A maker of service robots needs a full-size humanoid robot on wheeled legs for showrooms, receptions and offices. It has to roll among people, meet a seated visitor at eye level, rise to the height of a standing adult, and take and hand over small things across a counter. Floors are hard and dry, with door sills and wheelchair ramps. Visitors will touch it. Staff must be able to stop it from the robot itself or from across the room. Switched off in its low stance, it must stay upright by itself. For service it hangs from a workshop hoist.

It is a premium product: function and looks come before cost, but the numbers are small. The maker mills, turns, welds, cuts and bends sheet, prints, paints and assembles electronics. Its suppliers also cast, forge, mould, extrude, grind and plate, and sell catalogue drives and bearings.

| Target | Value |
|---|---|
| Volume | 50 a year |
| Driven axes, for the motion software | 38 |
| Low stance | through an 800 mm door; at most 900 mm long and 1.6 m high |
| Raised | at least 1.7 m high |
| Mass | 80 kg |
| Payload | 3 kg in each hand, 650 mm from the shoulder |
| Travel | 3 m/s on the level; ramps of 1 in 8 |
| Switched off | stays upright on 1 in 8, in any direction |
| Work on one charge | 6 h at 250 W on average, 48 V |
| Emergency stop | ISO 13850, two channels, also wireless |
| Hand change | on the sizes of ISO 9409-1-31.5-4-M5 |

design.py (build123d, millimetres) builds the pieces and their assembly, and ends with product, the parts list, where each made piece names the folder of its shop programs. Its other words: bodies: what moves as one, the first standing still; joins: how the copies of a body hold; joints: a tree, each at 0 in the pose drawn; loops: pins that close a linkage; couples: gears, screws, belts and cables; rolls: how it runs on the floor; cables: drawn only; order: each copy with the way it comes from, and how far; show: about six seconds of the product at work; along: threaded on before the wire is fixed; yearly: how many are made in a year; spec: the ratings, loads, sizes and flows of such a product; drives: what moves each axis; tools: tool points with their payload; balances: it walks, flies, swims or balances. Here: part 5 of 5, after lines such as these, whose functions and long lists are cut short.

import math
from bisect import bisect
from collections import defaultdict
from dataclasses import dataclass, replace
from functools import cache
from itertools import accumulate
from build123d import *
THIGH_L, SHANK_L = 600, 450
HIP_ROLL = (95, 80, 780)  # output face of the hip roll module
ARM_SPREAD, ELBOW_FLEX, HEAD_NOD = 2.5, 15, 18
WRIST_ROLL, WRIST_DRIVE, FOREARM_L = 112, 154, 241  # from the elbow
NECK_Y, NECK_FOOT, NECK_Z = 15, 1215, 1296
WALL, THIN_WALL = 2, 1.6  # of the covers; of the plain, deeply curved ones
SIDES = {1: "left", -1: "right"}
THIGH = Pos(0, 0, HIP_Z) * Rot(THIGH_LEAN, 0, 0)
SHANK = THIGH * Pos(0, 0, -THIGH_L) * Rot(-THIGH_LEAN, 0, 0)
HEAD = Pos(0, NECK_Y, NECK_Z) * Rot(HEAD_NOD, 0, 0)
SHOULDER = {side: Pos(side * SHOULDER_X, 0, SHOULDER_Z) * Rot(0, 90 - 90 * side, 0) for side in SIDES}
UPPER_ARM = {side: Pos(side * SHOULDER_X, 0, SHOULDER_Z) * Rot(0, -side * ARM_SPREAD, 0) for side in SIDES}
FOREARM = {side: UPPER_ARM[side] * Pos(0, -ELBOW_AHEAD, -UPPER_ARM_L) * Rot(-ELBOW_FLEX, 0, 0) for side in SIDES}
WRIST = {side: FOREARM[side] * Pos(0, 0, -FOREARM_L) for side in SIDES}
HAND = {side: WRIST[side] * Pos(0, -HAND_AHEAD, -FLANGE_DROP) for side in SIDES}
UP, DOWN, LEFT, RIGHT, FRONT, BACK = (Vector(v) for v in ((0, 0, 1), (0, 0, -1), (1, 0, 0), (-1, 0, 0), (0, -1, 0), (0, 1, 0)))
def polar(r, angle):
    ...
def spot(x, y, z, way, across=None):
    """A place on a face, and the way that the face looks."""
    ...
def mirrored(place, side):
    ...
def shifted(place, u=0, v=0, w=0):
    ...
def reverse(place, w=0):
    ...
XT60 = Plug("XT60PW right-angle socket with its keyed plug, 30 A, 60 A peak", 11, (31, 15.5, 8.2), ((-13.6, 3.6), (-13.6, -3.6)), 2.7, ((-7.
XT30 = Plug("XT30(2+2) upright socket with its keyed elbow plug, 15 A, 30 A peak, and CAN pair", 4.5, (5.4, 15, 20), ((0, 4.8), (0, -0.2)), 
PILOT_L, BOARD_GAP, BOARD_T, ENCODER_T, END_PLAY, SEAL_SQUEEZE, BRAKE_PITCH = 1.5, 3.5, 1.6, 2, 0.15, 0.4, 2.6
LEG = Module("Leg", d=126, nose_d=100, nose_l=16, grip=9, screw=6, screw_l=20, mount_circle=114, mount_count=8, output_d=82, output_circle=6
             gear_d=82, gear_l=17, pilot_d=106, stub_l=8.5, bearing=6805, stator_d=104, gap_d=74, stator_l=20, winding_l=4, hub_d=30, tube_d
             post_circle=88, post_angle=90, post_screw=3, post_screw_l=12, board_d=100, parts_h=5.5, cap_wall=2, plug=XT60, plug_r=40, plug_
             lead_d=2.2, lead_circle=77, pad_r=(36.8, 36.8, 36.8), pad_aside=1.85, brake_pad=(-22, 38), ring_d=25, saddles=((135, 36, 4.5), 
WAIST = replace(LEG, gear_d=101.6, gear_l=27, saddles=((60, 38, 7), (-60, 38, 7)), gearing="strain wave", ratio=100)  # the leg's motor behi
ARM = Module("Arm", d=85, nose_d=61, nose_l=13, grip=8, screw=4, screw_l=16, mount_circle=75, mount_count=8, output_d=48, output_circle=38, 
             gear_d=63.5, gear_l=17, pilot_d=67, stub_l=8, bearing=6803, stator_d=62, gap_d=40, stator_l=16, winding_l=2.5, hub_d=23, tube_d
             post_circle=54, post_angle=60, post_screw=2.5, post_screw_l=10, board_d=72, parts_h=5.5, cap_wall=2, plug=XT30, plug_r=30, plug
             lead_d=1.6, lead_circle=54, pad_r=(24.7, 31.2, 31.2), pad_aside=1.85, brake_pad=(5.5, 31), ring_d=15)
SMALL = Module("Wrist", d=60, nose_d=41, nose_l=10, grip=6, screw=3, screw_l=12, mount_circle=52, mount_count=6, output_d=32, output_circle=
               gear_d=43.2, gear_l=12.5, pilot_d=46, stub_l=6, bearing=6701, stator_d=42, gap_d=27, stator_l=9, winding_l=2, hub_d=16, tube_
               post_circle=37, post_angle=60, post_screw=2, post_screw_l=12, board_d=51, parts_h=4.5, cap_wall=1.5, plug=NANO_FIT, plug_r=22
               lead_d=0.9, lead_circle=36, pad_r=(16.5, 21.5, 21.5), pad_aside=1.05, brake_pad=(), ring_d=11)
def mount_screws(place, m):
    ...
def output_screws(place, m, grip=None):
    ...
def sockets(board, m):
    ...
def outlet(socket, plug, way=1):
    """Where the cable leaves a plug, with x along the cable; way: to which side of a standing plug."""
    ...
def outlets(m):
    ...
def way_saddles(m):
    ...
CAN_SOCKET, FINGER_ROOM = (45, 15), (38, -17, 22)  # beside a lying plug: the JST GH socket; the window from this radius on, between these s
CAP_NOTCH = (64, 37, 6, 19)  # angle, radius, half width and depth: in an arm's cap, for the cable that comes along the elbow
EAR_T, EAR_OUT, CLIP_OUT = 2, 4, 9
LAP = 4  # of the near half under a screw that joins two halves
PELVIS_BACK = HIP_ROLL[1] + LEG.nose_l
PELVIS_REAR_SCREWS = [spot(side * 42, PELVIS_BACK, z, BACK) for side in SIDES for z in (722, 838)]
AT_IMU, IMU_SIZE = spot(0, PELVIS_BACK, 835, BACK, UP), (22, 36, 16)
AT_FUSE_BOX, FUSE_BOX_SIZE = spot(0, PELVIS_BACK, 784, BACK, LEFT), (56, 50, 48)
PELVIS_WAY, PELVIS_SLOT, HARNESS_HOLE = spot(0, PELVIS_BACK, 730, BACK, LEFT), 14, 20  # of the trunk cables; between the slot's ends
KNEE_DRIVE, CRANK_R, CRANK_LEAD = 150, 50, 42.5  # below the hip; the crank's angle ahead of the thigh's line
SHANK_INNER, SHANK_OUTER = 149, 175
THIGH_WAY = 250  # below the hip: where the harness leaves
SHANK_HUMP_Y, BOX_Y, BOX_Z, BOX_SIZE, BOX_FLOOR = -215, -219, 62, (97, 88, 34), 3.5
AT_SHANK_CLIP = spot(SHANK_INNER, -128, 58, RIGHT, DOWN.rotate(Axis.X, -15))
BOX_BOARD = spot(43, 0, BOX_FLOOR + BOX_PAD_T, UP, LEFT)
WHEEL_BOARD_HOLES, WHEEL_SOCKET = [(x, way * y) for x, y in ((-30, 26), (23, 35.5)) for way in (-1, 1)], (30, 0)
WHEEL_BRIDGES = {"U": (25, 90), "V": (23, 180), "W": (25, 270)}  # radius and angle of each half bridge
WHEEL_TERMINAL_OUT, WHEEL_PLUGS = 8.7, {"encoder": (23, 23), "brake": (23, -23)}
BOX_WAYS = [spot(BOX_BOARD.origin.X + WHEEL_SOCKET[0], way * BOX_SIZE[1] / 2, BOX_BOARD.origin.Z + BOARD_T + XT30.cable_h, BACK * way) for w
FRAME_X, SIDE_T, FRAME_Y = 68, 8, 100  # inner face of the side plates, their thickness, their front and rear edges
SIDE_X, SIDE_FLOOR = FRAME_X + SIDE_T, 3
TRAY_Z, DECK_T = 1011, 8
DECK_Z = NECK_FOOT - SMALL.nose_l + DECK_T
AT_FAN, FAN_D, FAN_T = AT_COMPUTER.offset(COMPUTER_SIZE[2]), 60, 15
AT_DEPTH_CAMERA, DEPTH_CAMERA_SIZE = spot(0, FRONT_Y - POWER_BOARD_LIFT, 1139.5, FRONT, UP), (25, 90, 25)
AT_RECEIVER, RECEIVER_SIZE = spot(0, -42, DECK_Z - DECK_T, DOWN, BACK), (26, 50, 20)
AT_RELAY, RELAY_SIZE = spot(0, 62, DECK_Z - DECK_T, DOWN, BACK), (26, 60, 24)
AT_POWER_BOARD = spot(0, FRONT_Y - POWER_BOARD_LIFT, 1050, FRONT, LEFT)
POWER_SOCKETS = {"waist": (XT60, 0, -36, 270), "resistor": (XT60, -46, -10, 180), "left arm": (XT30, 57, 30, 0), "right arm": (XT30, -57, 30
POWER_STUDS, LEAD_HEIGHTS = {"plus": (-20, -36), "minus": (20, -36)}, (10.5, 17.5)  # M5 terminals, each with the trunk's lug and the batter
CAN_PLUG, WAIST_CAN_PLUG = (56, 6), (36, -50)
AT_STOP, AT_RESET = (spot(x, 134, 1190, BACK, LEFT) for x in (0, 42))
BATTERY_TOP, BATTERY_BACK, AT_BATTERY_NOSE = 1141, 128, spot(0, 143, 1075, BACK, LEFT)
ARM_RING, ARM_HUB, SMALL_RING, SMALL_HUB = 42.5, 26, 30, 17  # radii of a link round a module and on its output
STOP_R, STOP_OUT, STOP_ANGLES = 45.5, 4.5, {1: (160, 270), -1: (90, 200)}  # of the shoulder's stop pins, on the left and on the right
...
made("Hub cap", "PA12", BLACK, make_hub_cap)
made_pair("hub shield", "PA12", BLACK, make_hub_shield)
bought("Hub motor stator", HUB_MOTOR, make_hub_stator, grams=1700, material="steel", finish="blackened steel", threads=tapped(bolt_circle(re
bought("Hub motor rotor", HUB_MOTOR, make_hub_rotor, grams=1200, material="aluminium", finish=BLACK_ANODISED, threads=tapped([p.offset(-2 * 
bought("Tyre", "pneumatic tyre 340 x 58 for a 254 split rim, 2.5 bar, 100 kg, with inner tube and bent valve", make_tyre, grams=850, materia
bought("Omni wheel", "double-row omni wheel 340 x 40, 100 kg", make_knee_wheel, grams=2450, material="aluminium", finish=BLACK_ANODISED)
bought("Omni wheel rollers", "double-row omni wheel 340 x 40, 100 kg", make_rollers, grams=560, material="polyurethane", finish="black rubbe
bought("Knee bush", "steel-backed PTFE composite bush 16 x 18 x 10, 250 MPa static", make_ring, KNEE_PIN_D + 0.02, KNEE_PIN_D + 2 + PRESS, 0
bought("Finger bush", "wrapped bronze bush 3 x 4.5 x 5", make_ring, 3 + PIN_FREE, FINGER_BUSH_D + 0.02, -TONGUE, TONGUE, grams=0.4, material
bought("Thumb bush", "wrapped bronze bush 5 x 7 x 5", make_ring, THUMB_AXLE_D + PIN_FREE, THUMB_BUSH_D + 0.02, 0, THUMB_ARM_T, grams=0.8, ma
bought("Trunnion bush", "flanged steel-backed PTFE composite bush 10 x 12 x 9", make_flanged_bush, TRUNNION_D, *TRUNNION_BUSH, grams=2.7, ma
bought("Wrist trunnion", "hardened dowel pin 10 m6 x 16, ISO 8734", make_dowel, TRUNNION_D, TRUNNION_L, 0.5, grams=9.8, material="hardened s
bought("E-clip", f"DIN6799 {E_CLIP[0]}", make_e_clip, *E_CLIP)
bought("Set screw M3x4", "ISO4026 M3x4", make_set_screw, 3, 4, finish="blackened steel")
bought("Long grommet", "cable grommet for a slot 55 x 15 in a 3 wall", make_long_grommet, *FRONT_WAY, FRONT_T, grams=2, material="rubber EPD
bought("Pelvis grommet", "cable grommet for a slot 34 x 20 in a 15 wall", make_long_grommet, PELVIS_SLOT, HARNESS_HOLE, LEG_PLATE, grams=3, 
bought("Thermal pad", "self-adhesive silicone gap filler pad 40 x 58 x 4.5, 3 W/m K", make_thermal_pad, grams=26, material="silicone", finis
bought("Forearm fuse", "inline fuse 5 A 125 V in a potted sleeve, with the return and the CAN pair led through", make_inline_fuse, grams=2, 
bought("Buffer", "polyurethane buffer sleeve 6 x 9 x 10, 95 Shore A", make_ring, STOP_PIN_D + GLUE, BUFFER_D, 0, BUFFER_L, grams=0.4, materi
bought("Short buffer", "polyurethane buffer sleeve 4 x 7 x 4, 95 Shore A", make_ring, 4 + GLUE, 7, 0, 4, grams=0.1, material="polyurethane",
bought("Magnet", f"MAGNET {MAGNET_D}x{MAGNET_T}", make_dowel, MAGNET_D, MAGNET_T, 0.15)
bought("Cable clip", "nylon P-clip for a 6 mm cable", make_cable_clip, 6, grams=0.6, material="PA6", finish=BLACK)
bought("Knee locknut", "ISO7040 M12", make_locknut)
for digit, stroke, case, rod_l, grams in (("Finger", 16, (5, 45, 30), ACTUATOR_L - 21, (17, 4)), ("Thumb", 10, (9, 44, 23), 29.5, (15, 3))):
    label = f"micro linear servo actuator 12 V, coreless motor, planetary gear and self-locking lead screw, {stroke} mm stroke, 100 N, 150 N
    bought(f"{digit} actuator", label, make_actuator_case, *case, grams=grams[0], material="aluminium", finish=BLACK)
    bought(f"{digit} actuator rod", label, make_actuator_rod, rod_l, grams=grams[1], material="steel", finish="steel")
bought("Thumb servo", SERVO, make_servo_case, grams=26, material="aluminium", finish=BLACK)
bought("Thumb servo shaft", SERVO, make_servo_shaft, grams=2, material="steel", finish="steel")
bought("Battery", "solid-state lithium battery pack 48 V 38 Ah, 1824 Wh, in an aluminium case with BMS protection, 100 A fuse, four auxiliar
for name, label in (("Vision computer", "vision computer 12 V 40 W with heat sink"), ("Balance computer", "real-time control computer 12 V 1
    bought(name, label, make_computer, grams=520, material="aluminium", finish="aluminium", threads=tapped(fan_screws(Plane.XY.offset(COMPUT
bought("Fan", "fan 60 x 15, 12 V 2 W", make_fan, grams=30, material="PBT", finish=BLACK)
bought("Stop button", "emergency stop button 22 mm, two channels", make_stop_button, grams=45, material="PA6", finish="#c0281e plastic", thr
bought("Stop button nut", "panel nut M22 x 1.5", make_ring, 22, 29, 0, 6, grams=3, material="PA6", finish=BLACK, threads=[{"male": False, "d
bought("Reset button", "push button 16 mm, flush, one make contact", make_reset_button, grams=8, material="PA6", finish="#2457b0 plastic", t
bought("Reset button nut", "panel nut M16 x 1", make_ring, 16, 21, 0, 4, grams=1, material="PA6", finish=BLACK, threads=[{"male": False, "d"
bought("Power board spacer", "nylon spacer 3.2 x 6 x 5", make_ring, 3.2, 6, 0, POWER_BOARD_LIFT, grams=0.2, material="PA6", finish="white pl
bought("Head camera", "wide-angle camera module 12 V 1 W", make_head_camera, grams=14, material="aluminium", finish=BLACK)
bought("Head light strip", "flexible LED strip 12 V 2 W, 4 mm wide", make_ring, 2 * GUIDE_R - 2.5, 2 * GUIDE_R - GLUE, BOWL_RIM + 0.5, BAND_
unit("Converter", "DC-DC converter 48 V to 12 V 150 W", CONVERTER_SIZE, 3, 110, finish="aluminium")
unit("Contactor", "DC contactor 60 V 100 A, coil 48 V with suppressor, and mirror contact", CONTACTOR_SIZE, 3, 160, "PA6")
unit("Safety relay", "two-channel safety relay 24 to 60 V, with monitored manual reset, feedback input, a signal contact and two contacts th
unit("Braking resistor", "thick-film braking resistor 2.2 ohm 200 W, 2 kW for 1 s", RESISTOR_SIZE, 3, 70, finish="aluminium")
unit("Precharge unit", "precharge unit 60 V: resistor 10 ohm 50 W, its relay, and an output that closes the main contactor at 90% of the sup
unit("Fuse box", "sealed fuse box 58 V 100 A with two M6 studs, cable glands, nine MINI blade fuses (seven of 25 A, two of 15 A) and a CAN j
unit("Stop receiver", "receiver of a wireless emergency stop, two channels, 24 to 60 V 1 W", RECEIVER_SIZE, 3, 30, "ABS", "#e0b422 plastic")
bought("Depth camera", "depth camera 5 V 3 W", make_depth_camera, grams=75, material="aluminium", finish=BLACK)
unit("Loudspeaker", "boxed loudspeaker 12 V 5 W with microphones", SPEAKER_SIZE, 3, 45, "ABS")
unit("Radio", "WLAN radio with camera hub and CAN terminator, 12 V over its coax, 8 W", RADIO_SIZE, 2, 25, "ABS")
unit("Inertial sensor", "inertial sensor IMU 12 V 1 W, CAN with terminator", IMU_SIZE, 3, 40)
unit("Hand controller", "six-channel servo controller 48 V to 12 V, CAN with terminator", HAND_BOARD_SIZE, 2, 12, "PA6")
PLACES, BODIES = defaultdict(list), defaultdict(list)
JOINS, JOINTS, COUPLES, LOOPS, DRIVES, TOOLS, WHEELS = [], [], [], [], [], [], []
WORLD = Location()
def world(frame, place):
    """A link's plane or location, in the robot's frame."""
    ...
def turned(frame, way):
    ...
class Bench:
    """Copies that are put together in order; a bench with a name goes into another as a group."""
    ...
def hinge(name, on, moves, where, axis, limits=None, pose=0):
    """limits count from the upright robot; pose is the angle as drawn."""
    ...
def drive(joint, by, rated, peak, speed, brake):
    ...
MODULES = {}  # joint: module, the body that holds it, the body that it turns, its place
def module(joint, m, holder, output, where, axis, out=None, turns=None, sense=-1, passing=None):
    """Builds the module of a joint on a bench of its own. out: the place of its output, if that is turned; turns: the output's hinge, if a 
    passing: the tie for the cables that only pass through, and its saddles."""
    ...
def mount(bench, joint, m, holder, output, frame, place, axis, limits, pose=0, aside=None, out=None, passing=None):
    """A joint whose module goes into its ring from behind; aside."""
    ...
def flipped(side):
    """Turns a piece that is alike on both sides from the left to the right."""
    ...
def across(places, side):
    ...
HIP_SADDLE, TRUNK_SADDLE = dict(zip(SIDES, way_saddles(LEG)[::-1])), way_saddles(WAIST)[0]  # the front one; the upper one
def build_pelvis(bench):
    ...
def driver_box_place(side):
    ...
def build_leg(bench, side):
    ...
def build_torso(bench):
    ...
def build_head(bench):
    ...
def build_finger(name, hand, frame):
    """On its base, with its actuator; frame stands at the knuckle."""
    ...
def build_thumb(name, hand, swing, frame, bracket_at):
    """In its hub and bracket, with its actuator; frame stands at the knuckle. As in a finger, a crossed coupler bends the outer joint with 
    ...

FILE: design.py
def build_hand(side):
    s, frame = SIDES[side], HAND[side]
    bench, hand, swing, back = Bench(f"{s} hand"), f"{s} hand", f"{s} thumb swing", turned(frame, LEFT * side)
    palm = bench.put(f"{s.title()} palm", hand, frame)
    JOINS.append([bench.put(dowel(5, 12), hand, world(frame, HAND_DOWEL.offset(-7)), turned(frame, UP), 12), palm, "press"])
    bench.put_each(grommet(4.5, PALM_HOLE, PALM_T), hand, frame, [mirrored(PALM_WAY, side)], 10)
    for k, finger in enumerate(FINGERS):
        bench.take(build_finger(f"{s} {finger} finger", hand, world(frame, finger_place(k, side))), back, 30)
        bench.screw(2.5, 8, hand, frame, finger_screws(finger_place(k, side), 3.4))
    bench.unit("Hand controller", hand, frame, mirrored(AT_HAND_BOARD, side), HAND_BOARD_SIZE, 2, 6)
    knuckle = thumb_place(side)
    axis_at, outward = knuckle.from_local_coords((-THUMB_ROOT, 0, 0)), knuckle.z_dir * side
    bracket_at = frame * Pos(axis_at.X, axis_at.Y, AT_THUMB_BRACKET.Z) * Rot(0, 90 - 90 * side, 0)
    hinge(swing, hand, swing, frame * Pos(axis_at), turned(frame, DOWN * side), (20, 100), THUMB_SWING)
    bench.take(build_thumb(f"{s} thumb", hand, swing, world(frame, knuckle), bracket_at), -back, 30)
    bench.screw(2.5, 16, hand, frame, across(BRACKET_SCREWS, side))
    shaft_at = world(frame, spot(axis_at.X, axis_at.Y, SERVO_TOP, UP, outward))
    servo = bench.put_unit([("Thumb servo", hand), ("Thumb servo shaft", swing, shaft_at)], frame * Pos((side - 1) * THUMB_AT[0], 0, 0), path=[turned(frame, DOWN) * 13, -back * 20])
    bench.screw(2, 18, hand, frame, across(SERVO_SCREWS, side))
    bench.put_each("Set screw M3x4", swing, frame, [Plane(axis_at + UP * SET_SCREW_Y + outward * (SERVO_FLAT + 4), z_dir=outward)], 8)
    drive(swing, servo, 0.5, 1, 120, False)
    bench.cover(f"{s.title()} hand back cover", hand, frame, LEFT * side, across(HAND_BACK_SCREWS, side), 2.5, 8, travel=50)
    bench.cover(f"{s.title()} palm cover", hand, frame, RIGHT * side, across(HAND_PALM_SCREWS, side), 2.5, 8, travel=100)
    bench.put("Wrist bracket", hand, WRIST[side], turned(frame, UP), 10)
    bench.screw(5, 16, hand, frame, HAND_SCREWS)
    TOOLS.append({"on": palm, "at": (frame * Pos(side * PALM_X, 0, -115)).position, "payload_kg": 3})
    return bench

def build_wrist(bench, side):
    s, frame, wrist_at = SIDES[side], FOREARM[side], WRIST[side]
    wrist, cradle, crank, link = (f"{s} {part}" for part in ("wrist", "wrist cradle", "wrist crank", "wrist rod"))
    left, right, pitch = turned(frame, LEFT), turned(frame, RIGHT), f"{s} wrist pitch"
    stopped = Bench(f"{s} wrist frame")
    frame_copy = stopped.put("Wrist frame", wrist, frame)
    stopped.buffers(frame_copy, wrist, frame, WRIST_BUFFERS, FRAME_T)
    JOINS.extend([pin, frame_copy, "press"] for pin in stopped.put_each(dowel(4, 12), wrist, frame, [p.offset(-7.5) for p in both(PRONG_DOWELS)], 12))
    bench.take(stopped, turned(frame, DOWN), 16)
    bench.screw(SMALL.screw, SMALL.screw_l, wrist, frame, output_screws(AT_WRIST_FRAME, SMALL))
    bench.take(module(pitch, SMALL, wrist, crank, world(frame, AT_WRIST_DRIVE), left, turns=crank), right, 70)
    bench.screw(SMALL.screw, SMALL.screw_l, wrist, frame, mount_screws(AT_WRIST_DRIVE, SMALL))
    pin_x, pinned = LUG_X - SMALL.grip, Bench(f"{s} wrist crank")
    crank_copy = pinned.put("Wrist crank", crank, world(frame, AT_WRIST_DRIVE))
    upper_pin = pinned.put("Wrist pin", crank, world(frame, spot(pin_x, WRIST_CRANK_R, -WRIST_DRIVE, LEFT)), right, 16)
    bench.take(pinned, left, 20)
    bench.screw(3, 10, crank, frame, output_screws(AT_WRIST_DRIVE, SMALL, 2.9))
    gimbal = Bench(f"{s} gimbal")
    cradle_copy = gimbal.put("Wrist cradle", cradle, wrist_at)
    lower_pin = gimbal.put("Wrist pin", cradle, world(wrist_at, spot(pin_x, WRIST_CRANK_R, 0, LEFT)), right, 16)
    trunnions = gimbal.put_each("Wrist trunnion", cradle, wrist_at, both([spot(LUG_X - TRUNNION_SEAT, 0, 0, LEFT)]), 12)
    mount(gimbal, f"{s} wrist yaw", SMALL, cradle, f"{s} hand", wrist_at, AT_WRIST_YAW, FRONT * side, (-30, 30))
    gimbal.put("Wrist rod", link, world(frame, spot(LUG_X + WRIST_PLAY, WRIST_CRANK_R, -WRIST_DRIVE, LEFT, DOWN)), left, 10)
    gimbal.put("E-clip", cradle, world(wrist_at, spot(pin_x + WRIST_GROOVE, WRIST_CRANK_R, 0, LEFT, FRONT)), turned(frame, BACK), 14)
    bench.take(gimbal, left, 70)
    bench.put("E-clip", crank, world(frame, spot(pin_x + WRIST_GROOVE, WRIST_CRANK_R, -WRIST_DRIVE, LEFT, FRONT)), turned(frame, BACK), 14)
    for way in SIDES:
        bushed = Bench(f"{s} {SIDES[way]} wrist prong")
        prong = bushed.put("Wrist prong", wrist, frame * flipped(way))
        JOINS.append([bushed.put("Trunnion bush", wrist, world(wrist_at, spot(way * (PRONG_BOSS - 1), 0, 0, LEFT * way)), right * way, 12), prong, "press"])
        bench.take(bushed, left * way, 15)
        bench.screw(3, 10, wrist, frame, across(PRONG_SCREWS, way))
    bench.take(build_hand(side), turned(frame, FRONT), 60)
    bench.screw(SMALL.screw, SMALL.screw_l, f"{s} hand", wrist_at, output_screws(AT_WRIST_YAW, SMALL))
    bench.put("Wrist disc", f"{s} hand", world(wrist_at, AT_DISC), turned(frame, FRONT), 20)
    bench.screw(2, 6, f"{s} hand", wrist_at, [shifted(AT_DISC, 0, -DISC_SCREW_R, 1.8)])
    JOINS.extend([[lower_pin, cradle_copy, "press"], [upper_pin, crank_copy, "press"], *([t, cradle_copy, "press"] for t in trunnions)])
    for way, name in ((1, "Wrist crank cover"), (-1, "Wrist cable cover")):
        bench.cover(name, wrist, frame, LEFT * way, across(WRIST_COVER_SCREWS, way), 3, 8, travel=50)
    hinge(pitch, wrist, cradle, wrist_at, left, (-60, 60))
    hinge(crank, wrist, crank, world(frame, AT_WRIST_DRIVE), left)
    hinge(link, crank, link, frame * Pos(LUG_X, WRIST_CRANK_R, -WRIST_DRIVE), left)
    LOOPS.append({"between": [link, cradle], "at": (wrist_at * Pos(LUG_X + 2, WRIST_CRANK_R, 0)).position, "axis": left})


def build_arm(bench, side):
    s, upper_at, fore_at = SIDES[side], UPPER_ARM[side], FOREARM[side]
    shoulder, upper, elbow, forearm = (f"{s} {part}" for part in ("shoulder", "upper arm", "elbow", "forearm"))
    yoke, buffer_at = Bench(f"{s} shoulder yoke"), world(SHOULDER[side], AT_SHOULDER_BUFFER)
    yoke_copy = yoke.put("Shoulder yoke", shoulder, SHOULDER[side])
    pin = yoke.put(stop_pin(4, 16), shoulder, buffer_at * Pos(0, 0, STOP_OUT - 16), RIGHT * side, 16)
    JOINS.extend([[pin, yoke_copy, "press"], [yoke.put("Short buffer", shoulder, buffer_at, RIGHT * side, 8), pin, "glue"]])
    bench.take(yoke, LEFT * side, 12)
    bench.screw(ARM.screw, ARM.screw_l, shoulder, SHOULDER[side], output_screws(AT_YOKE, ARM))
    mount(bench, f"{s} shoulder roll", ARM, shoulder, upper, SHOULDER[side], AT_SHOULDER_ROLL, FRONT * side, (-10, 120), ARM_SPREAD, out=world(upper_at, AT_SHOULDER_ROLL))
    bench.cover("Shoulder rear cap", shoulder, SHOULDER[side], BACK, SHOULDER_CAP_SCREWS, 3, 8, travel=80)
    bench.put("Shoulder front cap", shoulder, SHOULDER[side], FRONT, 80)
    bench.screw(2.9, 13, shoulder, SHOULDER[side], [p.offset(LAP) for p in SHOULDER_CAP_JOINS], 40)

    arm, lower = Bench(f"{s} arm"), Bench(f"{s} forearm")
    arm.put("Upper arm tube", upper, upper_at)
    hinge(f"{s} arm yaw", upper, elbow, world(upper_at, AT_ARM_YAW), turned(upper_at, UP * side), (-90, 90))
    arm.take(module(f"{s} arm yaw", ARM, upper, elbow, world(upper_at, AT_ARM_YAW), turned(upper_at, UP * side), world(upper_at, AT_COLUMN)), turned(upper_at, UP), 100)
    arm.screw(ARM.screw, ARM.screw_l, upper, upper_at, mount_screws(AT_ARM_YAW, ARM))
    prong = Bench(f"{s} upper arm link")
    prong_copy = prong.put("Upper arm link", upper, upper_at)
    JOINS.extend([pin, prong_copy, "press"] for pin in prong.put_each(dowel(4, 12), upper, upper_at, [TUBE_DOWEL.offset(-7)], 12))
    arm.take(prong, turned(upper_at, UP), 20)
    arm.screw(4, 16, upper, upper_at, TUBE_SCREWS, 100)
    arm.put("Elbow link", elbow, upper_at, turned(upper_at, DOWN), 20)
    arm.screw(ARM.screw, COLUMN_GRIP + 8, elbow, upper_at, output_screws(AT_COLUMN, ARM, COLUMN_GRIP), 90)
    mount(arm, f"{s} elbow", ARM, elbow, forearm, upper_at, AT_ELBOW, RIGHT, (0, 130), ELBOW_FLEX, DOWN, world(fore_at, AT_FOREARM))
    arm.cover("Elbow sleeve", elbow, upper_at, RIGHT, [SLEEVE_SCREW], 3, 8, travel=100, sunk=6)
    link = lower.put("Forearm link", forearm, fore_at)
    JOINS.append([lower.put("Forearm fuse", forearm, world(fore_at, AT_FOREARM_FUSE), turned(fore_at, LEFT), 10), link, "glue"])
    mount(lower, f"{s} wrist roll", SMALL, forearm, f"{s} wrist", fore_at, AT_WRIST_ROLL, UP * side, (-90, 90), out=world(fore_at, AT_WRIST_FRAME))
    build_wrist(lower, side)
    arm.take(lower, path=[turned(fore_at, LEFT) * 3, turned(fore_at, DOWN) * 80])
    arm.screw(ARM.screw, ARM.screw_l, forearm, fore_at, output_screws(AT_FOREARM, ARM))
    arm.put("Elbow liner", forearm, fore_at, turned(fore_at, LEFT), 100)
    arm.screw(3, 8, forearm, fore_at, [p.offset(WALL) for p in LINER_SCREWS])
    cover = arm.cover("Forearm link cover", forearm, fore_at, LEFT, FOREARM_COVER_SCREWS, travel=60)[0]
    arm.put("Forearm cable cover", forearm, fore_at, turned(fore_at, RIGHT), 60)
    arm.screw(2.9, 13, forearm, fore_at, [p.offset(LAP) for p in FOREARM_COVER_JOINS], 50)
    JOINS.append([arm.put("Forearm pad", forearm, fore_at, turned(fore_at, FRONT), 20), cover, "glue"])

    bench.take(arm, FRONT, 130)
    bench.screw(ARM.screw, ARM.screw_l, upper, upper_at, output_screws(AT_SHOULDER_ROLL, ARM))
    heads = bench.cover(f"{s.title()} upper arm front cover", upper, upper_at, FRONT, UPPER_COVER_SCREWS, travel=80)[1:]
    lid = Bench(f"{s} upper arm panel")
    panel = lid.put("Upper arm panel", upper, upper_at)
    for magnet, head in zip(lid.put_each("Magnet", upper, upper_at, [reverse(p, MAGNET_T) for p in PANEL_MAGNETS], 5), heads):
        JOINS.extend([[magnet, panel, "glue"], [magnet, head, "magnet"]])
    bench.take(lid, turned(upper_at, FRONT), 20)
    bench.put(f"{s.title()} upper arm rear cover", upper, upper_at, turned(upper_at, BACK), 80)
    bench.screw(2.9, 13, upper, upper_at, [p.offset(LAP) for p in UPPER_COVER_JOINS], 40)


ROBOT = Bench()
build_pelvis(ROBOT)
for side in SIDES:
    build_leg(ROBOT, side)
ROBOT.cover("Pelvis rear cover", "pelvis", WORLD, BACK, PELVIS_REAR_SCREWS, 4, sunk=110)
build_torso(ROBOT)
build_head(ROBOT)
for side in SIDES:
    build_arm(ROBOT, side)


def copies(name):
    return [piece(name).moved(where) for where in PLACES[name]]


CABLES = []
PHASES, POLES = ("yellow rubber", "green rubber", "blue rubber"), ("red rubber", "black rubber")
TRUNK_D, SIGNAL_D, FEED_D, WHEEL_FEED_D = 7, 5, XT60.cable_d, 6
FIXED_BEND, LOOP_BEND = 3, 4  # radii, in diameters of the cable
HAND_LOOP_OUT, HAND_LOOP_BACK = 22, 82  # the slack for the wrist yaw: out of that module's plug, and behind the hand's axis
TRUNK_BOW, TRUNK_RUN_IN = 28, 12  # the slack for the waist pitch: how far the trunk bows backward, and its straight way into the tie


def on(body, frame, *points):
    return [(body, (frame * Pos(p)).position) for p in points]


def lead(d, *corners, finish="black rubber", wide=0):
    """A cable through corners (body, point), bent round each. wide: so many of its first bends lie in a loop that a drive flexes."""
    ways = [(b - a).normalized() for (_, a), (_, b) in zip(corners, corners[1:])]
    through = [[*corners[0], ways[0]]]
    for n, ((body, corner), before, after) in enumerate(zip(corners[1:], ways, ways[1:])):
        reach = (LOOP_BEND if n < wide else FIXED_BEND) * d * math.tan(math.radians(before.get_angle(after)) / 2)
        through += [[body, corner + way * (k * reach), way] for k, way in ((-1, before), (1, after)) if (corner + way * (k * reach) - through[-1][1]).length > 1]
    CABLES.append({"d": d, "finish": finish, "through": [*through, [*corners[-1], ways[-1]]]})


def twin(apart, *corners):
    """A red and a black core of 1 mm, side by side along apart."""
    for way, colour in zip((1, -1), POLES):
        lead(1, *((body, point + apart * (0.55 * way)) for body, point in corners), finish=colour)


def at_module(joint, place, *points):
    _, holder, _, where = MODULES[joint]
    return on(holder, world(where, place), *points)


def into(joint, straight, port=0):
    """The last stretch into a module's plug, over the saddle that it is tied to."""
    return at_module(joint, outlets(MODULES[joint][0])[port], (straight, 0, 0), (0, 0, 0))


def through(joint, quarters, port=1, side=0):
    """From a module's other plug and its saddle in a free loop round the cap, and into the hollow shaft. The loop shares the joint's twist: at most 360 degrees a metre from tie to tie."""
    m = MODULES[joint][0]
    way, side, r = 1 - 2 * port, side or 6 * m.plug.cable_d + 0.1, m.plug_r + m.plug.power[0][0] / 2
    loop = {1: [(0, side)], 2: [(-side, side), (-side, 0)], 3: [(-side, side), (-side, -side), (0, -side)]}[quarters]
    corners = [(r, m.plug.size[1] / 2), (r, side), *loop, (0, 0)]
    return at_module(joint, sockets(m.on_board, m)[port], *((u - m.plug_r, way * v, m.plug.cable_h) for u, v in corners))


def torso(*points, side=1):
    return on("torso", WORLD, *((side * x, y, z) for x, y, z in points))


def pelvis(*points, side=1):
    return on("pelvis", WORLD, *((side * x, y, z) for x, y, z in points))


def branch(name, straight, way=1):
    """Out of a plug on the power board."""
    return on("torso", outlet(power_socket(name), POWER_SOCKETS[name][0], way).location, (0, 0, 0), (straight, 0, 0))


def stud(name, level, u=0, v=0):
    x, y = POWER_STUDS[name]
    return on("torso", AT_POWER_BOARD.location, (x + u, y + v, BOARD_T + LEAD_HEIGHTS[level]))


for m, holder, _, where in MODULES.values():
    for way, pad, colour in zip(m.lead_ways, m.motor_pads, PHASES):
        lead(m.lead_d, *on(holder, where, way.offset(m.brake_l).origin, m.on_board.from_local_coords(pad)), finish=colour)
    for pad, colour in zip(m.brake_pads, POLES) if m.brake_l else []:
        lead(1, *on(holder, world(where, m.on_board), pad * 0.9 + DOWN * BOARD_GAP, pad), finish=colour)

# The trunk: through the waist yaw's shaft, in a free bow past the waist pitch's axis, round that module's front and through the pelvis plate to the fuse box.
BOX_UNDER, BOX_BACK, WAY_Z = AT_FUSE_BOX.origin.Z - FUSE_BOX_SIZE[1] / 2, PELVIS_BACK + FUSE_BOX_SIZE[2], PELVIS_WAY.origin.Z


def to_fuse_box(x):
    return pelvis((x, 20, WAY_Z - 10), (x, 62, WAY_Z), (x, 122, WAY_Z), (x, 122, BOX_UNDER))


def trunk(bore_at, lane, tied, turn, front, x):
    """bore_at: its place in the shaft; lane: over the waist pitch module; tied: on that module's saddle; turn: how far past that it bends down; front: where it turns under the module."""
    aside, above, _ = tied
    out = -58 - WAIST.saddles[0][2] - above
    over_saddle = at_module("waist pitch", TRUNK_SADDLE, (-TRUNK_RUN_IN, aside, above), (turn, aside, above))
    back, low = lane + TRUNK_BOW, over_saddle[0][1].Z
    return [*on("waist", WORLD, (*bore_at, 860 - bore_at[0]), (out, back, 860)), *pelvis((out, back, low)), *over_saddle, *pelvis((x, *front)), *to_fuse_box(x)]


for name, way, saddle_at, tied, colour in zip(POWER_STUDS, (-1, 1), way_saddles(WAIST)[::-1], TIES["Waist pitch"][::2], ("orange rubber", "black rubber")):
    lead(TRUNK_D, *stud(name, 0, v=-4), *stud(name, 0, v=-34), *torso((20 * way, -88, 980), (52 * way, -60, 993)), *at_module("waist yaw", saddle_at, (20, 0, 3.5), (-6, 0, 3.5)), *torso((3.55 * way, 2.2, 998)),
         *trunk((3.55 * way, 2.2), 2.6 + 3.6 * way, tied, 34 + tied[0], (4 * way - 78, 720), 6.7 - 3.5 * way), finish=colour)
lead(SIGNAL_D, *torso((SIDE_X, -44, 1000), (52, -44, 1000), (34, -44, 1006), (0, -44, 1006), (0, -2.8, 1006)), *trunk((0, -2.8), -7.5, TIES["Waist pitch"][1], 35, (-78, 712), -3.1))
lead(FEED_D, *into("waist pitch", 24)[::-1], *pelvis((-12, -52, 711)), *to_fuse_box(-9.5))
lead(3, *pelvis((0, 120, AT_FUSE_BOX.origin.Z + FUSE_BOX_SIZE[1] / 2), (0, 124, 835), (0, PELVIS_BACK + IMU_SIZE[2], 835)))
lead(FEED_D, *branch("waist", 19.6), *into("waist yaw", 1)[1:])
lead(2, *on("torso", AT_POWER_BOARD.location, *((WAIST_CAN_PLUG[0], WAIST_CAN_PLUG[1] - out, BOARD_T + 2.2) for out in (3, 10)), (9, -69, BOARD_T + 2.2)), *at_module("waist yaw", WAIST.on_board, (80, 9, BOARD_T + 3), (66, CAN_SOCKET[1], BOARD_T + 2.2), (CAN_SOCKET[0] + 3, CAN_SOCKET[1], BOARD_T + 2.2)))

# Neck and head.
lead(3.5, *branch("head", 10), *torso((51, -124, 1124), (51, -118, 1162), (40, -70, 1162)), *into("neck yaw", 34))
lead(3.5, *through("neck yaw", 3, side=23), *on("neck", WORLD, (0, NECK_Y, 1232)), *into("neck pitch", 18))
lead(3.5, *through("neck pitch", 1), *on("head", HEAD, (44, 0, 0), (44, -22, 24), (12, -46, 30), (12, -46, 54), (36, -36, 54), (36, -25, 54)))
lead(3, *on("head", HEAD, (61, 0, 54), (82, 0, 54)))
lead(3, *on("head", HEAD, (31, 0, 58), (-82, 0, 58)))
for way in SIDES:
    lead(3, *on("head", HEAD, (31, way * 16, 56), (0, way * 40, 56), (0, way * 82, 56)))
twin(turned(HEAD, UP), *on("head", HEAD, (61, 20, 54), (100, 20, 54), (121.5, 32.5, 54)))
lead(1.2, *torso((-94, 40, 1070), (-94, 40, 1082), (-94, 66, 1100), (-94, 75, 1160), (-50, 75, 1160), (-6, 30, 1156), (0, NECK_Y + 2.35, 1156)), *on("neck", WORLD, (0, NECK_Y + 2.35, 1228), (-20, NECK_Y + 24, 1250),
     (-26, NECK_Y + 24, 1270), (-26, NECK_Y + 2.35, NECK_Z)), *on("head", HEAD, (45, 2.35, 0), (45, 22, 24), (12, 46, 30), (12, 46, 54), (36, 36, 54), (36, 25, 54)))

# In the torso.
lead(3, *torso((DEPTH_CAMERA_SIZE[1] / 2, -116, 1134), (120, -108, 1134), (120, -60, 1108), (116, -40, 1092), (116, -40, 1070), side=-1))
lead(3, *torso((35, -112, 945), (110, -112, 945), (110, -80, 977), (110, -50, 977)))
lead(4, *on("torso", AT_POWER_BOARD.location, (*CAN_PLUG, BOARD_T + 5), (CAN_PLUG[0] + 60, CAN_PLUG[1], BOARD_T + 5)), *torso((116, -50, 1056)))
lead(4, *torso((-SIDE_X, 30, 995), (SIDE_X, 30, 995)))
lead(4, *torso((0, AT_STOP.origin.Y - 38, 1190), (0, 75, 1190)))
lead(3, *torso((AT_RESET.origin.X, AT_RESET.origin.Y - 26, 1190), (AT_RESET.origin.X, 98, 1190), (18, 88, 1190), (18, 75, 1190)))
lead(3, *torso((30, 68, 1196), (46, 68, 1196), (54, 75, 1160), (94, 75, 1160), (94, 66, 1100), (94, 40, 1082), (94, 40, 1070)))
lead(FEED_D, *branch("resistor", 58), *torso((112, -76, 933), (86, -45, 933), (86, -11, 933), side=-1))
lead(3, *torso((-20, 100, BATTERY_TOP), (-20, 100, 1166), (-20, 66, 1166), (-20, 66, DECK_Z - DECK_T - RELAY_SIZE[2])))
lead(3, *torso((RECEIVER_SIZE[1] / 2, -48, 1194), (44, -48, 1194), (44, 56, 1194), (RELAY_SIZE[1] / 2, 56, 1194)))
lead(TRUNK_D, *torso((FRAME_X - 2, 74, 1116), (100, 74, 1116), (100, 74, 1079)), finish="orange rubber")  # battery to the left contactor
lead(TRUNK_D, *torso((100, 82, 1021), (100, 82, 950), (50, 110, 950), (-50, 110, 950), (-100, 82, 950), (-100, 82, 1021)), finish="orange rubber")  # on to the right one
lead(TRUNK_D, *torso((-103, 68, 1079), (-103, 68, 1102), (-106, -80, 1089)), *stud("plus", 1, -86, 30), *stud("plus", 1, -50), *stud("plus", 1, -30), *stud("plus", 0, -5), finish="orange rubber")  # and to the power board
lead(TRUNK_D, *torso((FRAME_X - 2, -74, 1116), (106, -74, 1116)), *stud("minus", 1, 86, 40), *stud("minus", 1, 60), *stud("minus", 1, 30), *stud("minus", 0, 5))
lead(3, *torso((FRAME_X - 2, 56, 1020), (88, 56, 1020), (88, 56.1, 949), (88, 47, 949)), finish="orange rubber")  # battery to the precharge unit
lead(3, *torso((94, 47, 940), (94, 68, 940), (94, 68, 1021)), finish="orange rubber")  # and from that to the left contactor's output
lead(3, *torso((30, 72, 1187), (42, 72, 1187), (50, 79, 1156), (124, 79, 1156), (124, 70, 1100), (124, 62, 925), (102, 40, 925)))  # the relay starts the precharge
lead(3, *torso((102, 40, 945), (112, 40, 945), (112, 64, 975), (112, 64, 1021)))  # which then closes the left contactor
lead(3, *torso((30, 72, 1187), (42, 72, 1187), (50, 79, 1156), (110, 79, 1156), (110, 88, 1120), (110, 88, 1079), side=-1))  # the relay closes the right one at once

for side, s in SIDES.items():
    lead(4, *torso((FRAME_X - 2, -64, 1100), (88, -64, 1100), (88, -64, 1079), side=side))
    lead(4, *torso((98, -70, 1032), (112, -70, 1032), (112, -50, 1032), side=side))
    twin(UP, *torso((128, -FAN_D / 2, 1030), (128, -46, 1030), (120, -46, 1030), side=side))

    # Each motor of a leg has its own feed. Those of the knee and the wheel go down in front of the hip pitch module, away from the waist's.
    thigh, shank, hip, (roll_x, _, roll_z) = f"{s} thigh", f"{s} shank", f"{s} hip", HIP_ROLL
    mirror_x = lambda *points: ((side * x, y, z) for x, y, z in points)

    def feed(row, u, v, front):
        """From the fuse box through the hip roll's shaft."""
        return [*pelvis((4, BOX_BACK, roll_z + row), (4, 191, roll_z + row), (roll_x - 24, 191, roll_z + row), (roll_x + u, 191, roll_z + v), side=side), *on(hip, WORLD, *mirror_x((roll_x + u, front, roll_z + v)))]

    def past_hip(x, aside, above, _):
        return [*on(hip, WORLD, *mirror_x((x, -14, 784), (x - 4, -72, 756))), *at_module(f"{s} hip pitch", HIP_SADDLE[side], (34 - aside, side * aside, above), (-LEG.saddles[0][1], side * aside, above))]

    lead(FEED_D, *pelvis((12, BOX_BACK, roll_z), side=side), *into(f"{s} hip roll", 27.5))
    lead(FEED_D, *feed(7, -2, 3.4, 62), *into(f"{s} hip pitch", 30))
    knee_tie, wheel_tie = TIES["Hip"]
    lead(FEED_D, *feed(-7, -2, -3.4, 50), *past_hip(90, *knee_tie), *on(thigh, THIGH, *mirror_x((183, -3.3, 0), (183, -3.3, -100), (175, -3.3, -122), (175, 0, -THIGH_WAY))), *into(f"{s} knee", THIGH_WAY - KNEE_DRIVE - LEG.plug_r - XT60.size[0] / 2))
    clip = lambda along: mirrored(AT_SHANK_CLIP, side).from_local_coords((CLIP_OUT, along * side, WHEEL_FEED_D / 2 + 1))
    box_x, box_z = SHANK_INNER - BOX_SIZE[0] + BOX_WAYS[0].origin.X, BOX_Z + BOX_WAYS[0].origin.Z
    lead(WHEEL_FEED_D, *feed(0, 3.9, 0, 50), *past_hip(97, *wheel_tie),
         *on(thigh, THIGH, *mirror_x((183, 3.3, 0), (183, 3.3, -100), (175, 3.3, -122), (175, 14, -270), (114, 14, -410), (114, 14, -490), (128, 30, -560), (128, 30, -632))),
         *on(shank, SHANK, *mirror_x((128, -30, -34), (128, -62, 24)), clip(-30), clip(8), *mirror_x((box_x, -160, box_z), (box_x, BOX_Y + XT30.size[1] / 2, box_z))))
    # The hub motor's cable ends in its grommet. From there its phases go to their screw terminals, and its encoder's and its brake's cores to their plugs.
    lead(6, *on(shank, SHANK, *mirror_x((box_x, BOX_Y - 39, box_z), (box_x, -295, box_z), (137, -370, 15), (137, -SHANK_L, 0), (215, -SHANK_L, 0))))
    board_at, gland = world(driver_box_place(side), BOX_BOARD), Vector(WHEEL_SOCKET[0], -39 * side, BOARD_T + XT30.cable_h)
    ends = [*((polar(r + WHEEL_TERMINAL_OUT, angle), LEG.lead_d, colour) for (r, angle), colour in zip(WHEEL_BRIDGES.values(), PHASES)), *((at, 2, "black rubber") for at in WHEEL_PLUGS.values())]
    for k, (at, d, colour) in enumerate(ends):
        start, high = gland + Vector(*polar(1.9, 90 - 72 * k)).rotate(Axis.X, 90), 24 - 2.3 * k
        near = at in WHEEL_PLUGS.values() and at[1] * side < 0  # the plug beside the grommet is reached in a loop
        loop = [Vector(at[0] - 14, -10 * side, high), Vector(at[0] - 14, at[1], high)] if near else []
        lead(d, *on(shank, board_at, start, start + BACK * (7 * side), Vector(start.X - 6, (-10 if near else -14) * side, high), *loop, Vector(*at, high), Vector(*at, BOARD_T + 6)), finish=colour)

    upper_at, fore_at, hand = UPPER_ARM[side], FOREARM[side], f"{s} hand"
    lead(5, *branch(f"{s} arm", 20, side), *torso((58, -120, 1166), (58, -70, 1172), side=side), *at_module(f"{s} shoulder pitch", outlets(ARM)[0], (22, 9, 44)), *into(f"{s} shoulder pitch", 23))
    lead(5, *through(f"{s} shoulder pitch", 3), *on(f"{s} shoulder", SHOULDER[side], (-56, 0, 0)), *into(f"{s} shoulder roll", 38))
    lead(5, *through(f"{s} shoulder roll", 1), *on(f"{s} upper arm", upper_at, (0, -55.3, 0), (0, -55.3, -56), (0, -35, -72)), *into(f"{s} arm yaw", 22))
    notch = Plane.XY.rotated((0, 0, CAP_NOTCH[0])).offset(ARM.back + CAP_NOTCH[3])
    lead(5, *through(f"{s} arm yaw", 2), *on(f"{s} elbow", upper_at, (0, 0, -263.5)), *at_module(f"{s} elbow", notch, (ARM_RING + 2.8, 0, 0)), *into(f"{s} elbow", 21, 1))
    fuse = AT_FOREARM_FUSE.offset(FUSE_D / 2).origin
    lead(5, *through(f"{s} elbow", 2, 0), *on(f"{s} forearm", fore_at, (fuse.X, 0, 0), fuse + UP * (FUSE_L / 2)))
    lead(3.5, *on(f"{s} forearm", fore_at, fuse + DOWN * (FUSE_L / 2), (fuse.X, 0, FOREARM_WAY)), *into(f"{s} wrist roll", 18))
    lead(3.5, *through(f"{s} wrist roll", 3, side=23), *on(f"{s} wrist", fore_at, (0, 0, -120.5), (-29, 0, -120.5)), *into(f"{s} wrist pitch", 18, 1))
    lead(3.5, *into(f"{s} wrist pitch", 14)[::-1], *on(f"{s} wrist", fore_at, (-33, -26, -212)), *on(f"{s} wrist cradle", WRIST[side], (-33, 12, 16)), *into(f"{s} wrist yaw", 22))
    lead(3.5, *into(f"{s} wrist yaw", HAND_LOOP_OUT, 1)[::-1], *on(hand, HAND[side], (0, HAND_LOOP_BACK, -CUFF_WAY), (0, 10, -CUFF_WAY), (-3 * side, 10, -36)), wide=2)
    for k in range(len(FINGERS)):
        y = (k - 1.5) * FINGER_PITCH
        twin(turned(HAND[side], BACK), *on(hand, HAND[side], *mirror_x((-1, y / 3, -64), (-1, y / 3, -69), (6, y, -73))), *on(f"{s} {FINGERS[k]} finger actuator", HAND[side], *mirror_x((17, y, -76), (17, y, -84), (14.6, y, -90))))
    twin(turned(HAND[side], BACK), *on(hand, HAND[side], *mirror_x((-3, 11.9, -64), (-3, 11.9, -70), (-20, 11.9, -70), (-20, 11.9, -82), (-20, 8, -82))))
    twin(turned(HAND[side], BACK), *on(hand, HAND[side], *mirror_x((-3, 14.1, -64), (-3, 14.1, -70), (-18.5, 14.1, -70), (-17, 8, -60), (-20, 7.4, -51), (-24, 7.4, -43.5), (-23, -8, -43.5))),
         *on(f"{s} thumb swing", world(HAND[side], thumb_place(side)), (-9.5, 18, 0), (-5.5, 12.6, 0)), *on(f"{s} thumb actuator", world(HAND[side], thumb_place(side)) * THUMB_FIRST, (4, 12.9, 0), (8, 12, 0), (12.1, 12, 0)))


# ---------------------------------------------------------------- Show
def pair(**joints):
    """The same move on both sides."""
    return {f"{s} {joint.replace('_', ' ')}": angle for s in SIDES.values() for joint, angle in joints.items()}


def grip(angle):
    return {**pair(thumb=angle * 0.8, thumb_swing=angle * 1.35), **{f"{s} {finger} finger": angle for s in SIDES.values() for finger in FINGERS}}


SHOW = [
    {"move": {"roll": 300, "neck yaw": 35, "neck pitch": -20, **pair(shoulder_pitch=20, shoulder_roll=18, elbow=35)}, "seconds": 1.2},
    {"move": {"neck yaw": 0, "neck pitch": 0, "waist pitch": 15, **pair(shoulder_pitch=50, shoulder_roll=4, arm_yaw=12, elbow=30, wrist_roll=15, wrist_pitch=20, wrist_yaw=10)}, "seconds": 1.2},
    {"move": grip(40), "seconds": 0.6},
    {"move": {"roll": 450, "waist pitch": 0, "neck pitch": -15, **pair(hip_pitch=-1, knee=-54, shoulder_pitch=25, elbow=75, wrist_pitch=0)}, "seconds": 1.6},
    {"move": {"waist yaw": 35, "neck yaw": 25, **pair(hip_roll=3, shoulder_pitch=60, elbow=30)}, "seconds": 1.2},
    {"move": grip(0), "seconds": 0.6},
]


if __name__ == "__main__":
    assembly = Compound(children=[
        *copies("Pelvis plate"),  # Pelvis plate
        *copies("Pelvis grommet"),  # Pelvis grommet
        *copies("Leg module housing"),  # Leg module housing
        *copies("Leg motor stator"),  # Leg motor stator
        *copies("Bearing 6805 outer ring"),  # Bearing 6805 outer ring
        *copies("Bearing 6805 inner ring"),  # Bearing 6805 inner ring
        *copies("Leg rotor shaft"),  # Leg rotor shaft
        *copies("Leg motor rotor"),  # Leg motor rotor
        *copies("Leg module end plate"),  # Leg module end plate
        *copies("Leg brake"),  # Leg brake
        *copies("Leg brake disc"),  # Leg brake disc
        *copies("Leg output bearing outer ring"),  # Leg output bearing outer ring
        *copies("Leg output bearing inner ring"),  # Leg output bearing inner ring
        *copies("Leg pin ring"),  # Leg pin ring
        *copies("Leg cycloid discs"),  # Leg cycloid discs
        *copies("Leg eccentric"),  # Leg eccentric
        *copies("Leg output seal"),  # Leg output seal
        *copies("Leg input seal"),  # Leg input seal
        *copies("Screw M4x45"),  # Screw M4x45
        *copies("Leg motor encoder ring"),  # Leg motor encoder ring
        *copies("Leg cable tube"),  # Leg cable tube
        *copies("Leg driver board"),  # Leg driver board
        *copies("Leg harness socket"),  # Leg harness socket
        *copies("Leg output encoder ring"),  # Leg output encoder ring
        *copies("Leg module cap"),  # Leg module cap
        *copies("Screw M3x12"),  # Screw M3x12
        *copies("Leg cable tie"),  # Leg cable tie
        *copies("Screw M6x20"),  # Screw M6x20
        *copies("Left hip yoke"),  # Left hip yoke
        *copies("Right hip yoke"),  # Right hip yoke
        *copies("Hip cable tie"),  # Hip cable tie
        *copies("Waist post"),  # Waist post
        *copies("Pin 6x20"),  # Pin 6x20
        *copies("Waist wave generator"),  # Waist wave generator
        *copies("Waist input seal"),  # Waist input seal
        *copies("Waist output bearing outer ring"),  # Waist output bearing outer ring
        *copies("Waist output bearing inner ring"),  # Waist output bearing inner ring
        *copies("Waist circular spline"),  # Waist circular spline
        *copies("Waist flexspline"),  # Waist flexspline
        *copies("Waist output seal"),  # Waist output seal
        *copies("Waist cable tube"),  # Waist cable tube
        *copies("Waist module cap"),  # Waist module cap
        *copies("Waist pitch cable tie"),  # Waist pitch cable tie
        *copies("Torso base"),  # Torso base
        *copies("Waist yaw cable tie"),  # Waist yaw cable tie
        *copies("Waist bracket"),  # Waist bracket
        *copies("Screw M6x25"),  # Screw M6x25
        *copies("Inertial sensor"),  # Inertial sensor
        *copies("Screw M3x8"),  # Screw M3x8
        *copies("Fuse box"),  # Fuse box
        *copies("Pelvis cover"),  # Pelvis cover
        *copies("Screw M4x10"),  # Screw M4x10
        *copies("Left thigh plate"),  # Left thigh plate
        *copies("Grommet 20x4"),  # Grommet 20x4
        *copies("Cable clip"),  # Cable clip
        *copies("Screw M3x6"),  # Screw M3x6
        *copies("Knee crank"),  # Knee crank
        *copies("Bearing 6205 outer ring"),  # Bearing 6205 outer ring
        *copies("Bearing 6205 inner ring"),  # Bearing 6205 inner ring
        *copies("Left shank"),  # Left shank
        *copies("Knee shaft"),  # Knee shaft
        *copies("Knee rod"),  # Knee rod
        *copies("Knee bush"),  # Knee bush
        *copies("Knee pin"),  # Knee pin
        *copies("Screw M6x35"),  # Screw M6x35
        *copies("Bearing 6005 outer ring"),  # Bearing 6005 outer ring
        *copies("Bearing 6005 inner ring"),  # Bearing 6005 inner ring
        *copies("Left thigh beam"),  # Left thigh beam
        *copies("Pin 4x16"),  # Pin 4x16
        *copies("Screw M4x20"),  # Screw M4x20
        *copies("Knee motor cover"),  # Knee motor cover
        *copies("Screw M4x8"),  # Screw M4x8
        *copies("Omni wheel"),  # Omni wheel
        *copies("Omni wheel rollers"),  # Omni wheel rollers
        *copies("Bearing 6004 outer ring"),  # Bearing 6004 outer ring
        *copies("Bearing 6004 inner ring"),  # Bearing 6004 inner ring
        *copies("Knee wheel spacer"),  # Knee wheel spacer
        *copies("Knee washer"),  # Knee washer
        *copies("Knee locknut"),  # Knee locknut
        *copies("Driver box"),  # Driver box
        *copies("Thermal pad"),  # Thermal pad
        *copies("Wheel driver board"),  # Wheel driver board
        *copies("Arm harness socket"),  # Arm harness socket
        *copies("Grommet 9x3"),  # Grommet 9x3
        *copies("Driver box lid"),  # Driver box lid
        *copies("Hub motor stator"),  # Hub motor stator
        *copies("Hub motor rotor"),  # Hub motor rotor
        *copies("Left hub shield"),  # Left hub shield
        *copies("Rim half"),  # Rim half
        *copies("Screw M5x12"),  # Screw M5x12
        *copies("Tyre"),  # Tyre
        *copies("Hub cap"),  # Hub cap
        *copies("Left thigh lower rear fairing"),  # Left thigh lower rear fairing
        *copies("Left thigh lower front fairing"),  # Left thigh lower front fairing
        *copies("Left thigh upper rear fairing"),  # Left thigh upper rear fairing
        *copies("Left thigh upper front fairing"),  # Left thigh upper front fairing
        *copies("Screw M5x35"),  # Screw M5x35
        *copies("Right thigh plate"),  # Right thigh plate
        *copies("Right shank"),  # Right shank
        *copies("Right thigh beam"),  # Right thigh beam
        *copies("Right hub shield"),  # Right hub shield
        *copies("Right thigh lower rear fairing"),  # Right thigh lower rear fairing
        *copies("Right thigh lower front fairing"),  # Right thigh lower front fairing
        *copies("Right thigh upper rear fairing"),  # Right thigh upper rear fairing
        *copies("Right thigh upper front fairing"),  # Right thigh upper front fairing
        *copies("Pelvis rear cover"),  # Pelvis rear cover
        *copies("Torso side plate"),  # Torso side plate
        *copies("Screw M5x20"),  # Screw M5x20
        *copies("Grommet 14x8"),  # Grommet 14x8
        *copies("Braking resistor"),  # Braking resistor
        *copies("Precharge unit"),  # Precharge unit
        *copies("Battery tray"),  # Battery tray
        *copies("Screw M4x16"),  # Screw M4x16
        *copies("Neck deck"),  # Neck deck
        *copies("Wrist module housing"),  # Wrist module housing
        *copies("Wrist motor stator"),  # Wrist motor stator
        *copies("Bearing 6701 outer ring"),  # Bearing 6701 outer ring
        *copies("Bearing 6701 inner ring"),  # Bearing 6701 inner ring
        *copies("Wrist rotor shaft"),  # Wrist rotor shaft
        *copies("Wrist motor rotor"),  # Wrist motor rotor
        *copies("Wrist module end plate"),  # Wrist module end plate
        *copies("Wrist wave generator"),  # Wrist wave generator
        *copies("Wrist input seal"),  # Wrist input seal
        *copies("Wrist output bearing outer ring"),  # Wrist output bearing outer ring
        *copies("Wrist output bearing inner ring"),  # Wrist output bearing inner ring
        *copies("Wrist circular spline"),  # Wrist circular spline
        *copies("Wrist flexspline"),  # Wrist flexspline
        *copies("Wrist output seal"),  # Wrist output seal
        *copies("Screw M2.5x25"),  # Screw M2.5x25
        *copies("Wrist board spacer"),  # Wrist board spacer
        *copies("Wrist motor encoder ring"),  # Wrist motor encoder ring
        *copies("Wrist cable tube"),  # Wrist cable tube
        *copies("Wrist driver board"),  # Wrist driver board
        *copies("Wrist harness socket"),  # Wrist harness socket
        *copies("Wrist output encoder ring"),  # Wrist output encoder ring
        *copies("Wrist module cap"),  # Wrist module cap
        *copies("Screw M2x12"),  # Screw M2x12
        *copies("Wrist cable tie"),  # Wrist cable tie
        *copies("Stop pin 6x20"),  # Stop pin 6x20
        *copies("Buffer"),  # Buffer
        *copies("Safety relay"),  # Safety relay
        *copies("Stop receiver"),  # Stop receiver
        *copies("Shoulder mount"),  # Shoulder mount
        *copies("Stop pin 4x10"),  # Stop pin 4x10
        *copies("Arm module housing"),  # Arm module housing
        *copies("Arm motor stator"),  # Arm motor stator
        *copies("Bearing 6803 outer ring"),  # Bearing 6803 outer ring
        *copies("Bearing 6803 inner ring"),  # Bearing 6803 inner ring
        *copies("Arm rotor shaft"),  # Arm rotor shaft
        *copies("Arm motor rotor"),  # Arm motor rotor
        *copies("Arm module end plate"),  # Arm module end plate
        *copies("Arm brake"),  # Arm brake
        *copies("Arm brake disc"),  # Arm brake disc
        *copies("Arm wave generator"),  # Arm wave generator
        *copies("Arm input seal"),  # Arm input seal
        *copies("Arm output bearing outer ring"),  # Arm output bearing outer ring
        *copies("Arm output bearing inner ring"),  # Arm output bearing inner ring
        *copies("Arm circular spline"),  # Arm circular spline
        *copies("Arm flexspline"),  # Arm flexspline
        *copies("Arm output seal"),  # Arm output seal
        *copies("Screw M3x35"),  # Screw M3x35
        *copies("Arm motor encoder ring"),  # Arm motor encoder ring
        *copies("Arm cable tube"),  # Arm cable tube
        *copies("Arm driver board"),  # Arm driver board
        *copies("Arm output encoder ring"),  # Arm output encoder ring
        *copies("Arm module cap"),  # Arm module cap
        *copies("Screw M2.5x10"),  # Screw M2.5x10
        *copies("Arm cable tie"),  # Arm cable tie
        *copies("Shoulder collar"),  # Shoulder collar
        *copies("Torso front plate"),  # Torso front plate
        *copies("Long grommet"),  # Long grommet
        *copies("Power board spacer"),  # Power board spacer
        *copies("Depth camera"),  # Depth camera
        *copies("Screw M3x10"),  # Screw M3x10
        *copies("Loudspeaker"),  # Loudspeaker
        *copies("Screw M3x5"),  # Screw M3x5
        *copies("Power board"),  # Power board
        *copies("Balance computer"),  # Balance computer
        *copies("Fan"),  # Fan
        *copies("Screw M3x20"),  # Screw M3x20
        *copies("Converter"),  # Converter
        *copies("Contactor"),  # Contactor
        *copies("Vision computer"),  # Vision computer
        *copies("Belly panel"),  # Belly panel
        *copies("Tapping screw 3.9x13"),  # Tapping screw 3.9x13
        *copies("Chest shell"),  # Chest shell
        *copies("Chest window"),  # Chest window
        *copies("Chest yoke"),  # Chest yoke
        *copies("Stop button"),  # Stop button
        *copies("Stop button nut"),  # Stop button nut
        *copies("Reset button"),  # Reset button
        *copies("Reset button nut"),  # Reset button nut
        *copies("Battery"),  # Battery
        *copies("Left back shell"),  # Left back shell
        *copies("Tapping screw 2.9x13"),  # Tapping screw 2.9x13
        *copies("Right back shell"),  # Right back shell
        *copies("Neck yoke"),  # Neck yoke
        *copies("Head bracket"),  # Head bracket
        *copies("Neck cowl"),  # Neck cowl
        *copies("Head bowl"),  # Head bowl
        *copies("Camera deck"),  # Camera deck
        *copies("Head light guide"),  # Head light guide
        *copies("Head light strip"),  # Head light strip
        *copies("Head camera"),  # Head camera
        *copies("Screw M2x5"),  # Screw M2x5
        *copies("Radio"),  # Radio
        *copies("Head band"),  # Head band
        *copies("Head top"),  # Head top
        *copies("Shoulder yoke"),  # Shoulder yoke
        *copies("Stop pin 4x16"),  # Stop pin 4x16
        *copies("Short buffer"),  # Short buffer
        *copies("Shoulder rear cap"),  # Shoulder rear cap
        *copies("Shoulder front cap"),  # Shoulder front cap
        *copies("Upper arm tube"),  # Upper arm tube
        *copies("Upper arm link"),  # Upper arm link
        *copies("Pin 4x12"),  # Pin 4x12
        *copies("Elbow link"),  # Elbow link
        *copies("Screw M4x60"),  # Screw M4x60
        *copies("Elbow sleeve"),  # Elbow sleeve
        *copies("Elbow liner"),  # Elbow liner
        *copies("Forearm link"),  # Forearm link
        *copies("Forearm fuse"),  # Forearm fuse
        *copies("Wrist frame"),  # Wrist frame
        *copies("Wrist crank"),  # Wrist crank
        *copies("Wrist pin"),  # Wrist pin
        *copies("Wrist cradle"),  # Wrist cradle
        *copies("Wrist trunnion"),  # Wrist trunnion
        *copies("Wrist rod"),  # Wrist rod
        *copies("E-clip"),  # E-clip
        *copies("Wrist prong"),  # Wrist prong
        *copies("Trunnion bush"),  # Trunnion bush
        *copies("Left palm"),  # Left palm
        *copies("Pin 5x12"),  # Pin 5x12
        *copies("Grommet 6.5x6"),  # Grommet 6.5x6
        *copies("Finger base"),  # Finger base
        *copies("Finger bush"),  # Finger bush
        *copies("Pin 2.5x6"),  # Pin 2.5x6
        *copies("Finger coupler"),  # Finger coupler
        *copies("Finger tip"),  # Finger tip
        *copies("Finger proximal"),  # Finger proximal
        *copies("Pin 3x16"),  # Pin 3x16
        *copies("Finger actuator"),  # Finger actuator
        *copies("Finger actuator rod"),  # Finger actuator rod
        *copies("Pin 3x10"),  # Pin 3x10
        *copies("Finger pad"),  # Finger pad
        *copies("Screw M2.5x8"),  # Screw M2.5x8
        *copies("Hand controller"),  # Hand controller
        *copies("Screw M2x6"),  # Screw M2x6
        *copies("Thumb coupler"),  # Thumb coupler
        *copies("Thumb actuator"),  # Thumb actuator
        *copies("Thumb actuator rod"),  # Thumb actuator rod
        *copies("Thumb tip"),  # Thumb tip
        *copies("Pin 2.5x10"),  # Pin 2.5x10
        *copies("Thumb proximal"),  # Thumb proximal
        *copies("Thumb hub"),  # Thumb hub
        *copies("Thumb bracket"),  # Thumb bracket
        *copies("Thumb bush"),  # Thumb bush
        *copies("Screw M2.5x16"),  # Screw M2.5x16
        *copies("Thumb servo"),  # Thumb servo
        *copies("Thumb servo shaft"),  # Thumb servo shaft
        *copies("Screw M2x18"),  # Screw M2x18
        *copies("Set screw M3x4"),  # Set screw M3x4
        *copies("Left hand back cover"),  # Left hand back cover
        *copies("Left palm cover"),  # Left palm cover
        *copies("Wrist bracket"),  # Wrist bracket
        *copies("Screw M5x16"),  # Screw M5x16
        *copies("Wrist disc"),  # Wrist disc
        *copies("Wrist crank cover"),  # Wrist crank cover
        *copies("Wrist cable cover"),  # Wrist cable cover
        *copies("Forearm link cover"),  # Forearm link cover
        *copies("Forearm cable cover"),  # Forearm cable cover
        *copies("Forearm pad"),  # Forearm pad
        *copies("Left upper arm front cover"),  # Left upper arm front cover
        *copies("Upper arm panel"),  # Upper arm panel
        *copies("Magnet"),  # Magnet
        *copies("Left upper arm rear cover"),  # Left upper arm rear cover
        *copies("Right palm"),  # Right palm
        *copies("Right hand back cover"),  # Right hand back cover
        *copies("Right palm cover"),  # Right palm cover
        *copies("Right upper arm front cover"),  # Right upper arm front cover
        *copies("Right upper arm rear cover"),  # Right upper arm rear cover
    ])

product = {
    "name": "Wheel-legged humanoid robot",
    "yearly": 50,
    "pieces": {name: PIECES[name] for name in PLACES},
    "bodies": BODIES,
    "joins": JOINS,
    "joints": JOINTS,  # each range is the joint's own; the controller keeps the limbs clear of each other and of the body
    "loops": LOOPS,
    "couples": COUPLES,
    "drives": DRIVES,
    "tools": TOOLS,
    "balances": True,
    "rolls": {"along": [0, -1, 0], "wheels": WHEELS},

    # 48 V for the drives, 58 A steady: battery and its 100 A fuse, both contactors in series, the power board's studs, and from those the trunk to the pelvis's fuse box; all in 7 mm single cores of 16 mm2.
    # Each cable has a fuse of its own size at its start. 6.5 mm (2 x 2.5 mm2, and CAN out and back), 25 A: one for each motor of waist, hips and knees, which takes 19 A at its rating.
    # 6 mm and 5 mm (2 x 1.5 mm2 and a CAN pair), 15 A: each wheel (11 A) and each arm. 3.5 mm (2 x 0.5 mm2 and a CAN pair), 5 A: the neck, and each wrist and hand from the forearm's fuse on.
    # Braking resistor: 6.5 mm, 30 A. The chopper starts at 56 V: 25.5 A and 1.43 kW, for one second in ten; the power board watches that fuse, and the robot slows down if it is open.
    # Where a harness twists, its cores lie loose in a braided sleeve. It is tied to the cap beside each plug; its contacts are threaded through the hollow shafts before they go into the plug.
    # The battery's auxiliary outlets stay live in a stop: safety relay (2 A), precharge unit (7.5 A) and both converters (5 A each).
    # 12 V, 12 A: each converter feeds the computer beside it, and that its fan. The balance computer (left) feeds the loudspeaker, and through a 1 A fuse, the trunk's 5 mm signal cable and the fuse box
    # the inertial sensor. The vision computer (right) feeds the depth camera (5 V), and over the neck's thin coax the radio's hub with four cameras and the light strip. Another cable links the computers.
    # 12 V in each hand from the hand controller, for five actuators and the thumb servo.
    # Five CAN FD buses, each one line with a terminator at each end (on a leg driver board, by its solder jumper). Through the power board: arms (hand to hand) and neck (radio to waist yaw).
    # Through the signal cable and the fuse box: legs (knee to knee), wheels, and pelvis (waist pitch to inertial sensor).
    # A driver board feeds its module's motor (phase peaks: legs and waist 35 A, arms 8 A, wrists and neck 3 A) and brake, and reads the rotor's pole ring and the output's magnet ring;
    # the legs pass 260 degrees a second by field weakening. The board in each driver box feeds the hub motor (31 A peak) and its brake, and reads its encoder.
    # Both channels of the stop button and of the wireless stop's receiver go in series to the safety relay. It tells the balance computer, which kneels on four wheels, and 3 s later breaks both
    # contactors' coils and the precharge: either contactor cuts the drives' supply, and the brakes close. Only the reset button starts them again, and only if both mirror contacts show them open.
    # Then the right contactor closes without current, and the precharge unit, which lies across the left one, fills the bus's 5.3 mF through 10 ohm (5.5 A, 0.13 s to 90%) before it closes that.
    "cables": CABLES,
    "order": ROBOT.steps,
    "show": SHOW,
    "spec": {"size": [690, 790, 1400], "grams": 80000, "volts": 48, "watts": 250, "run_hours": 6},
}
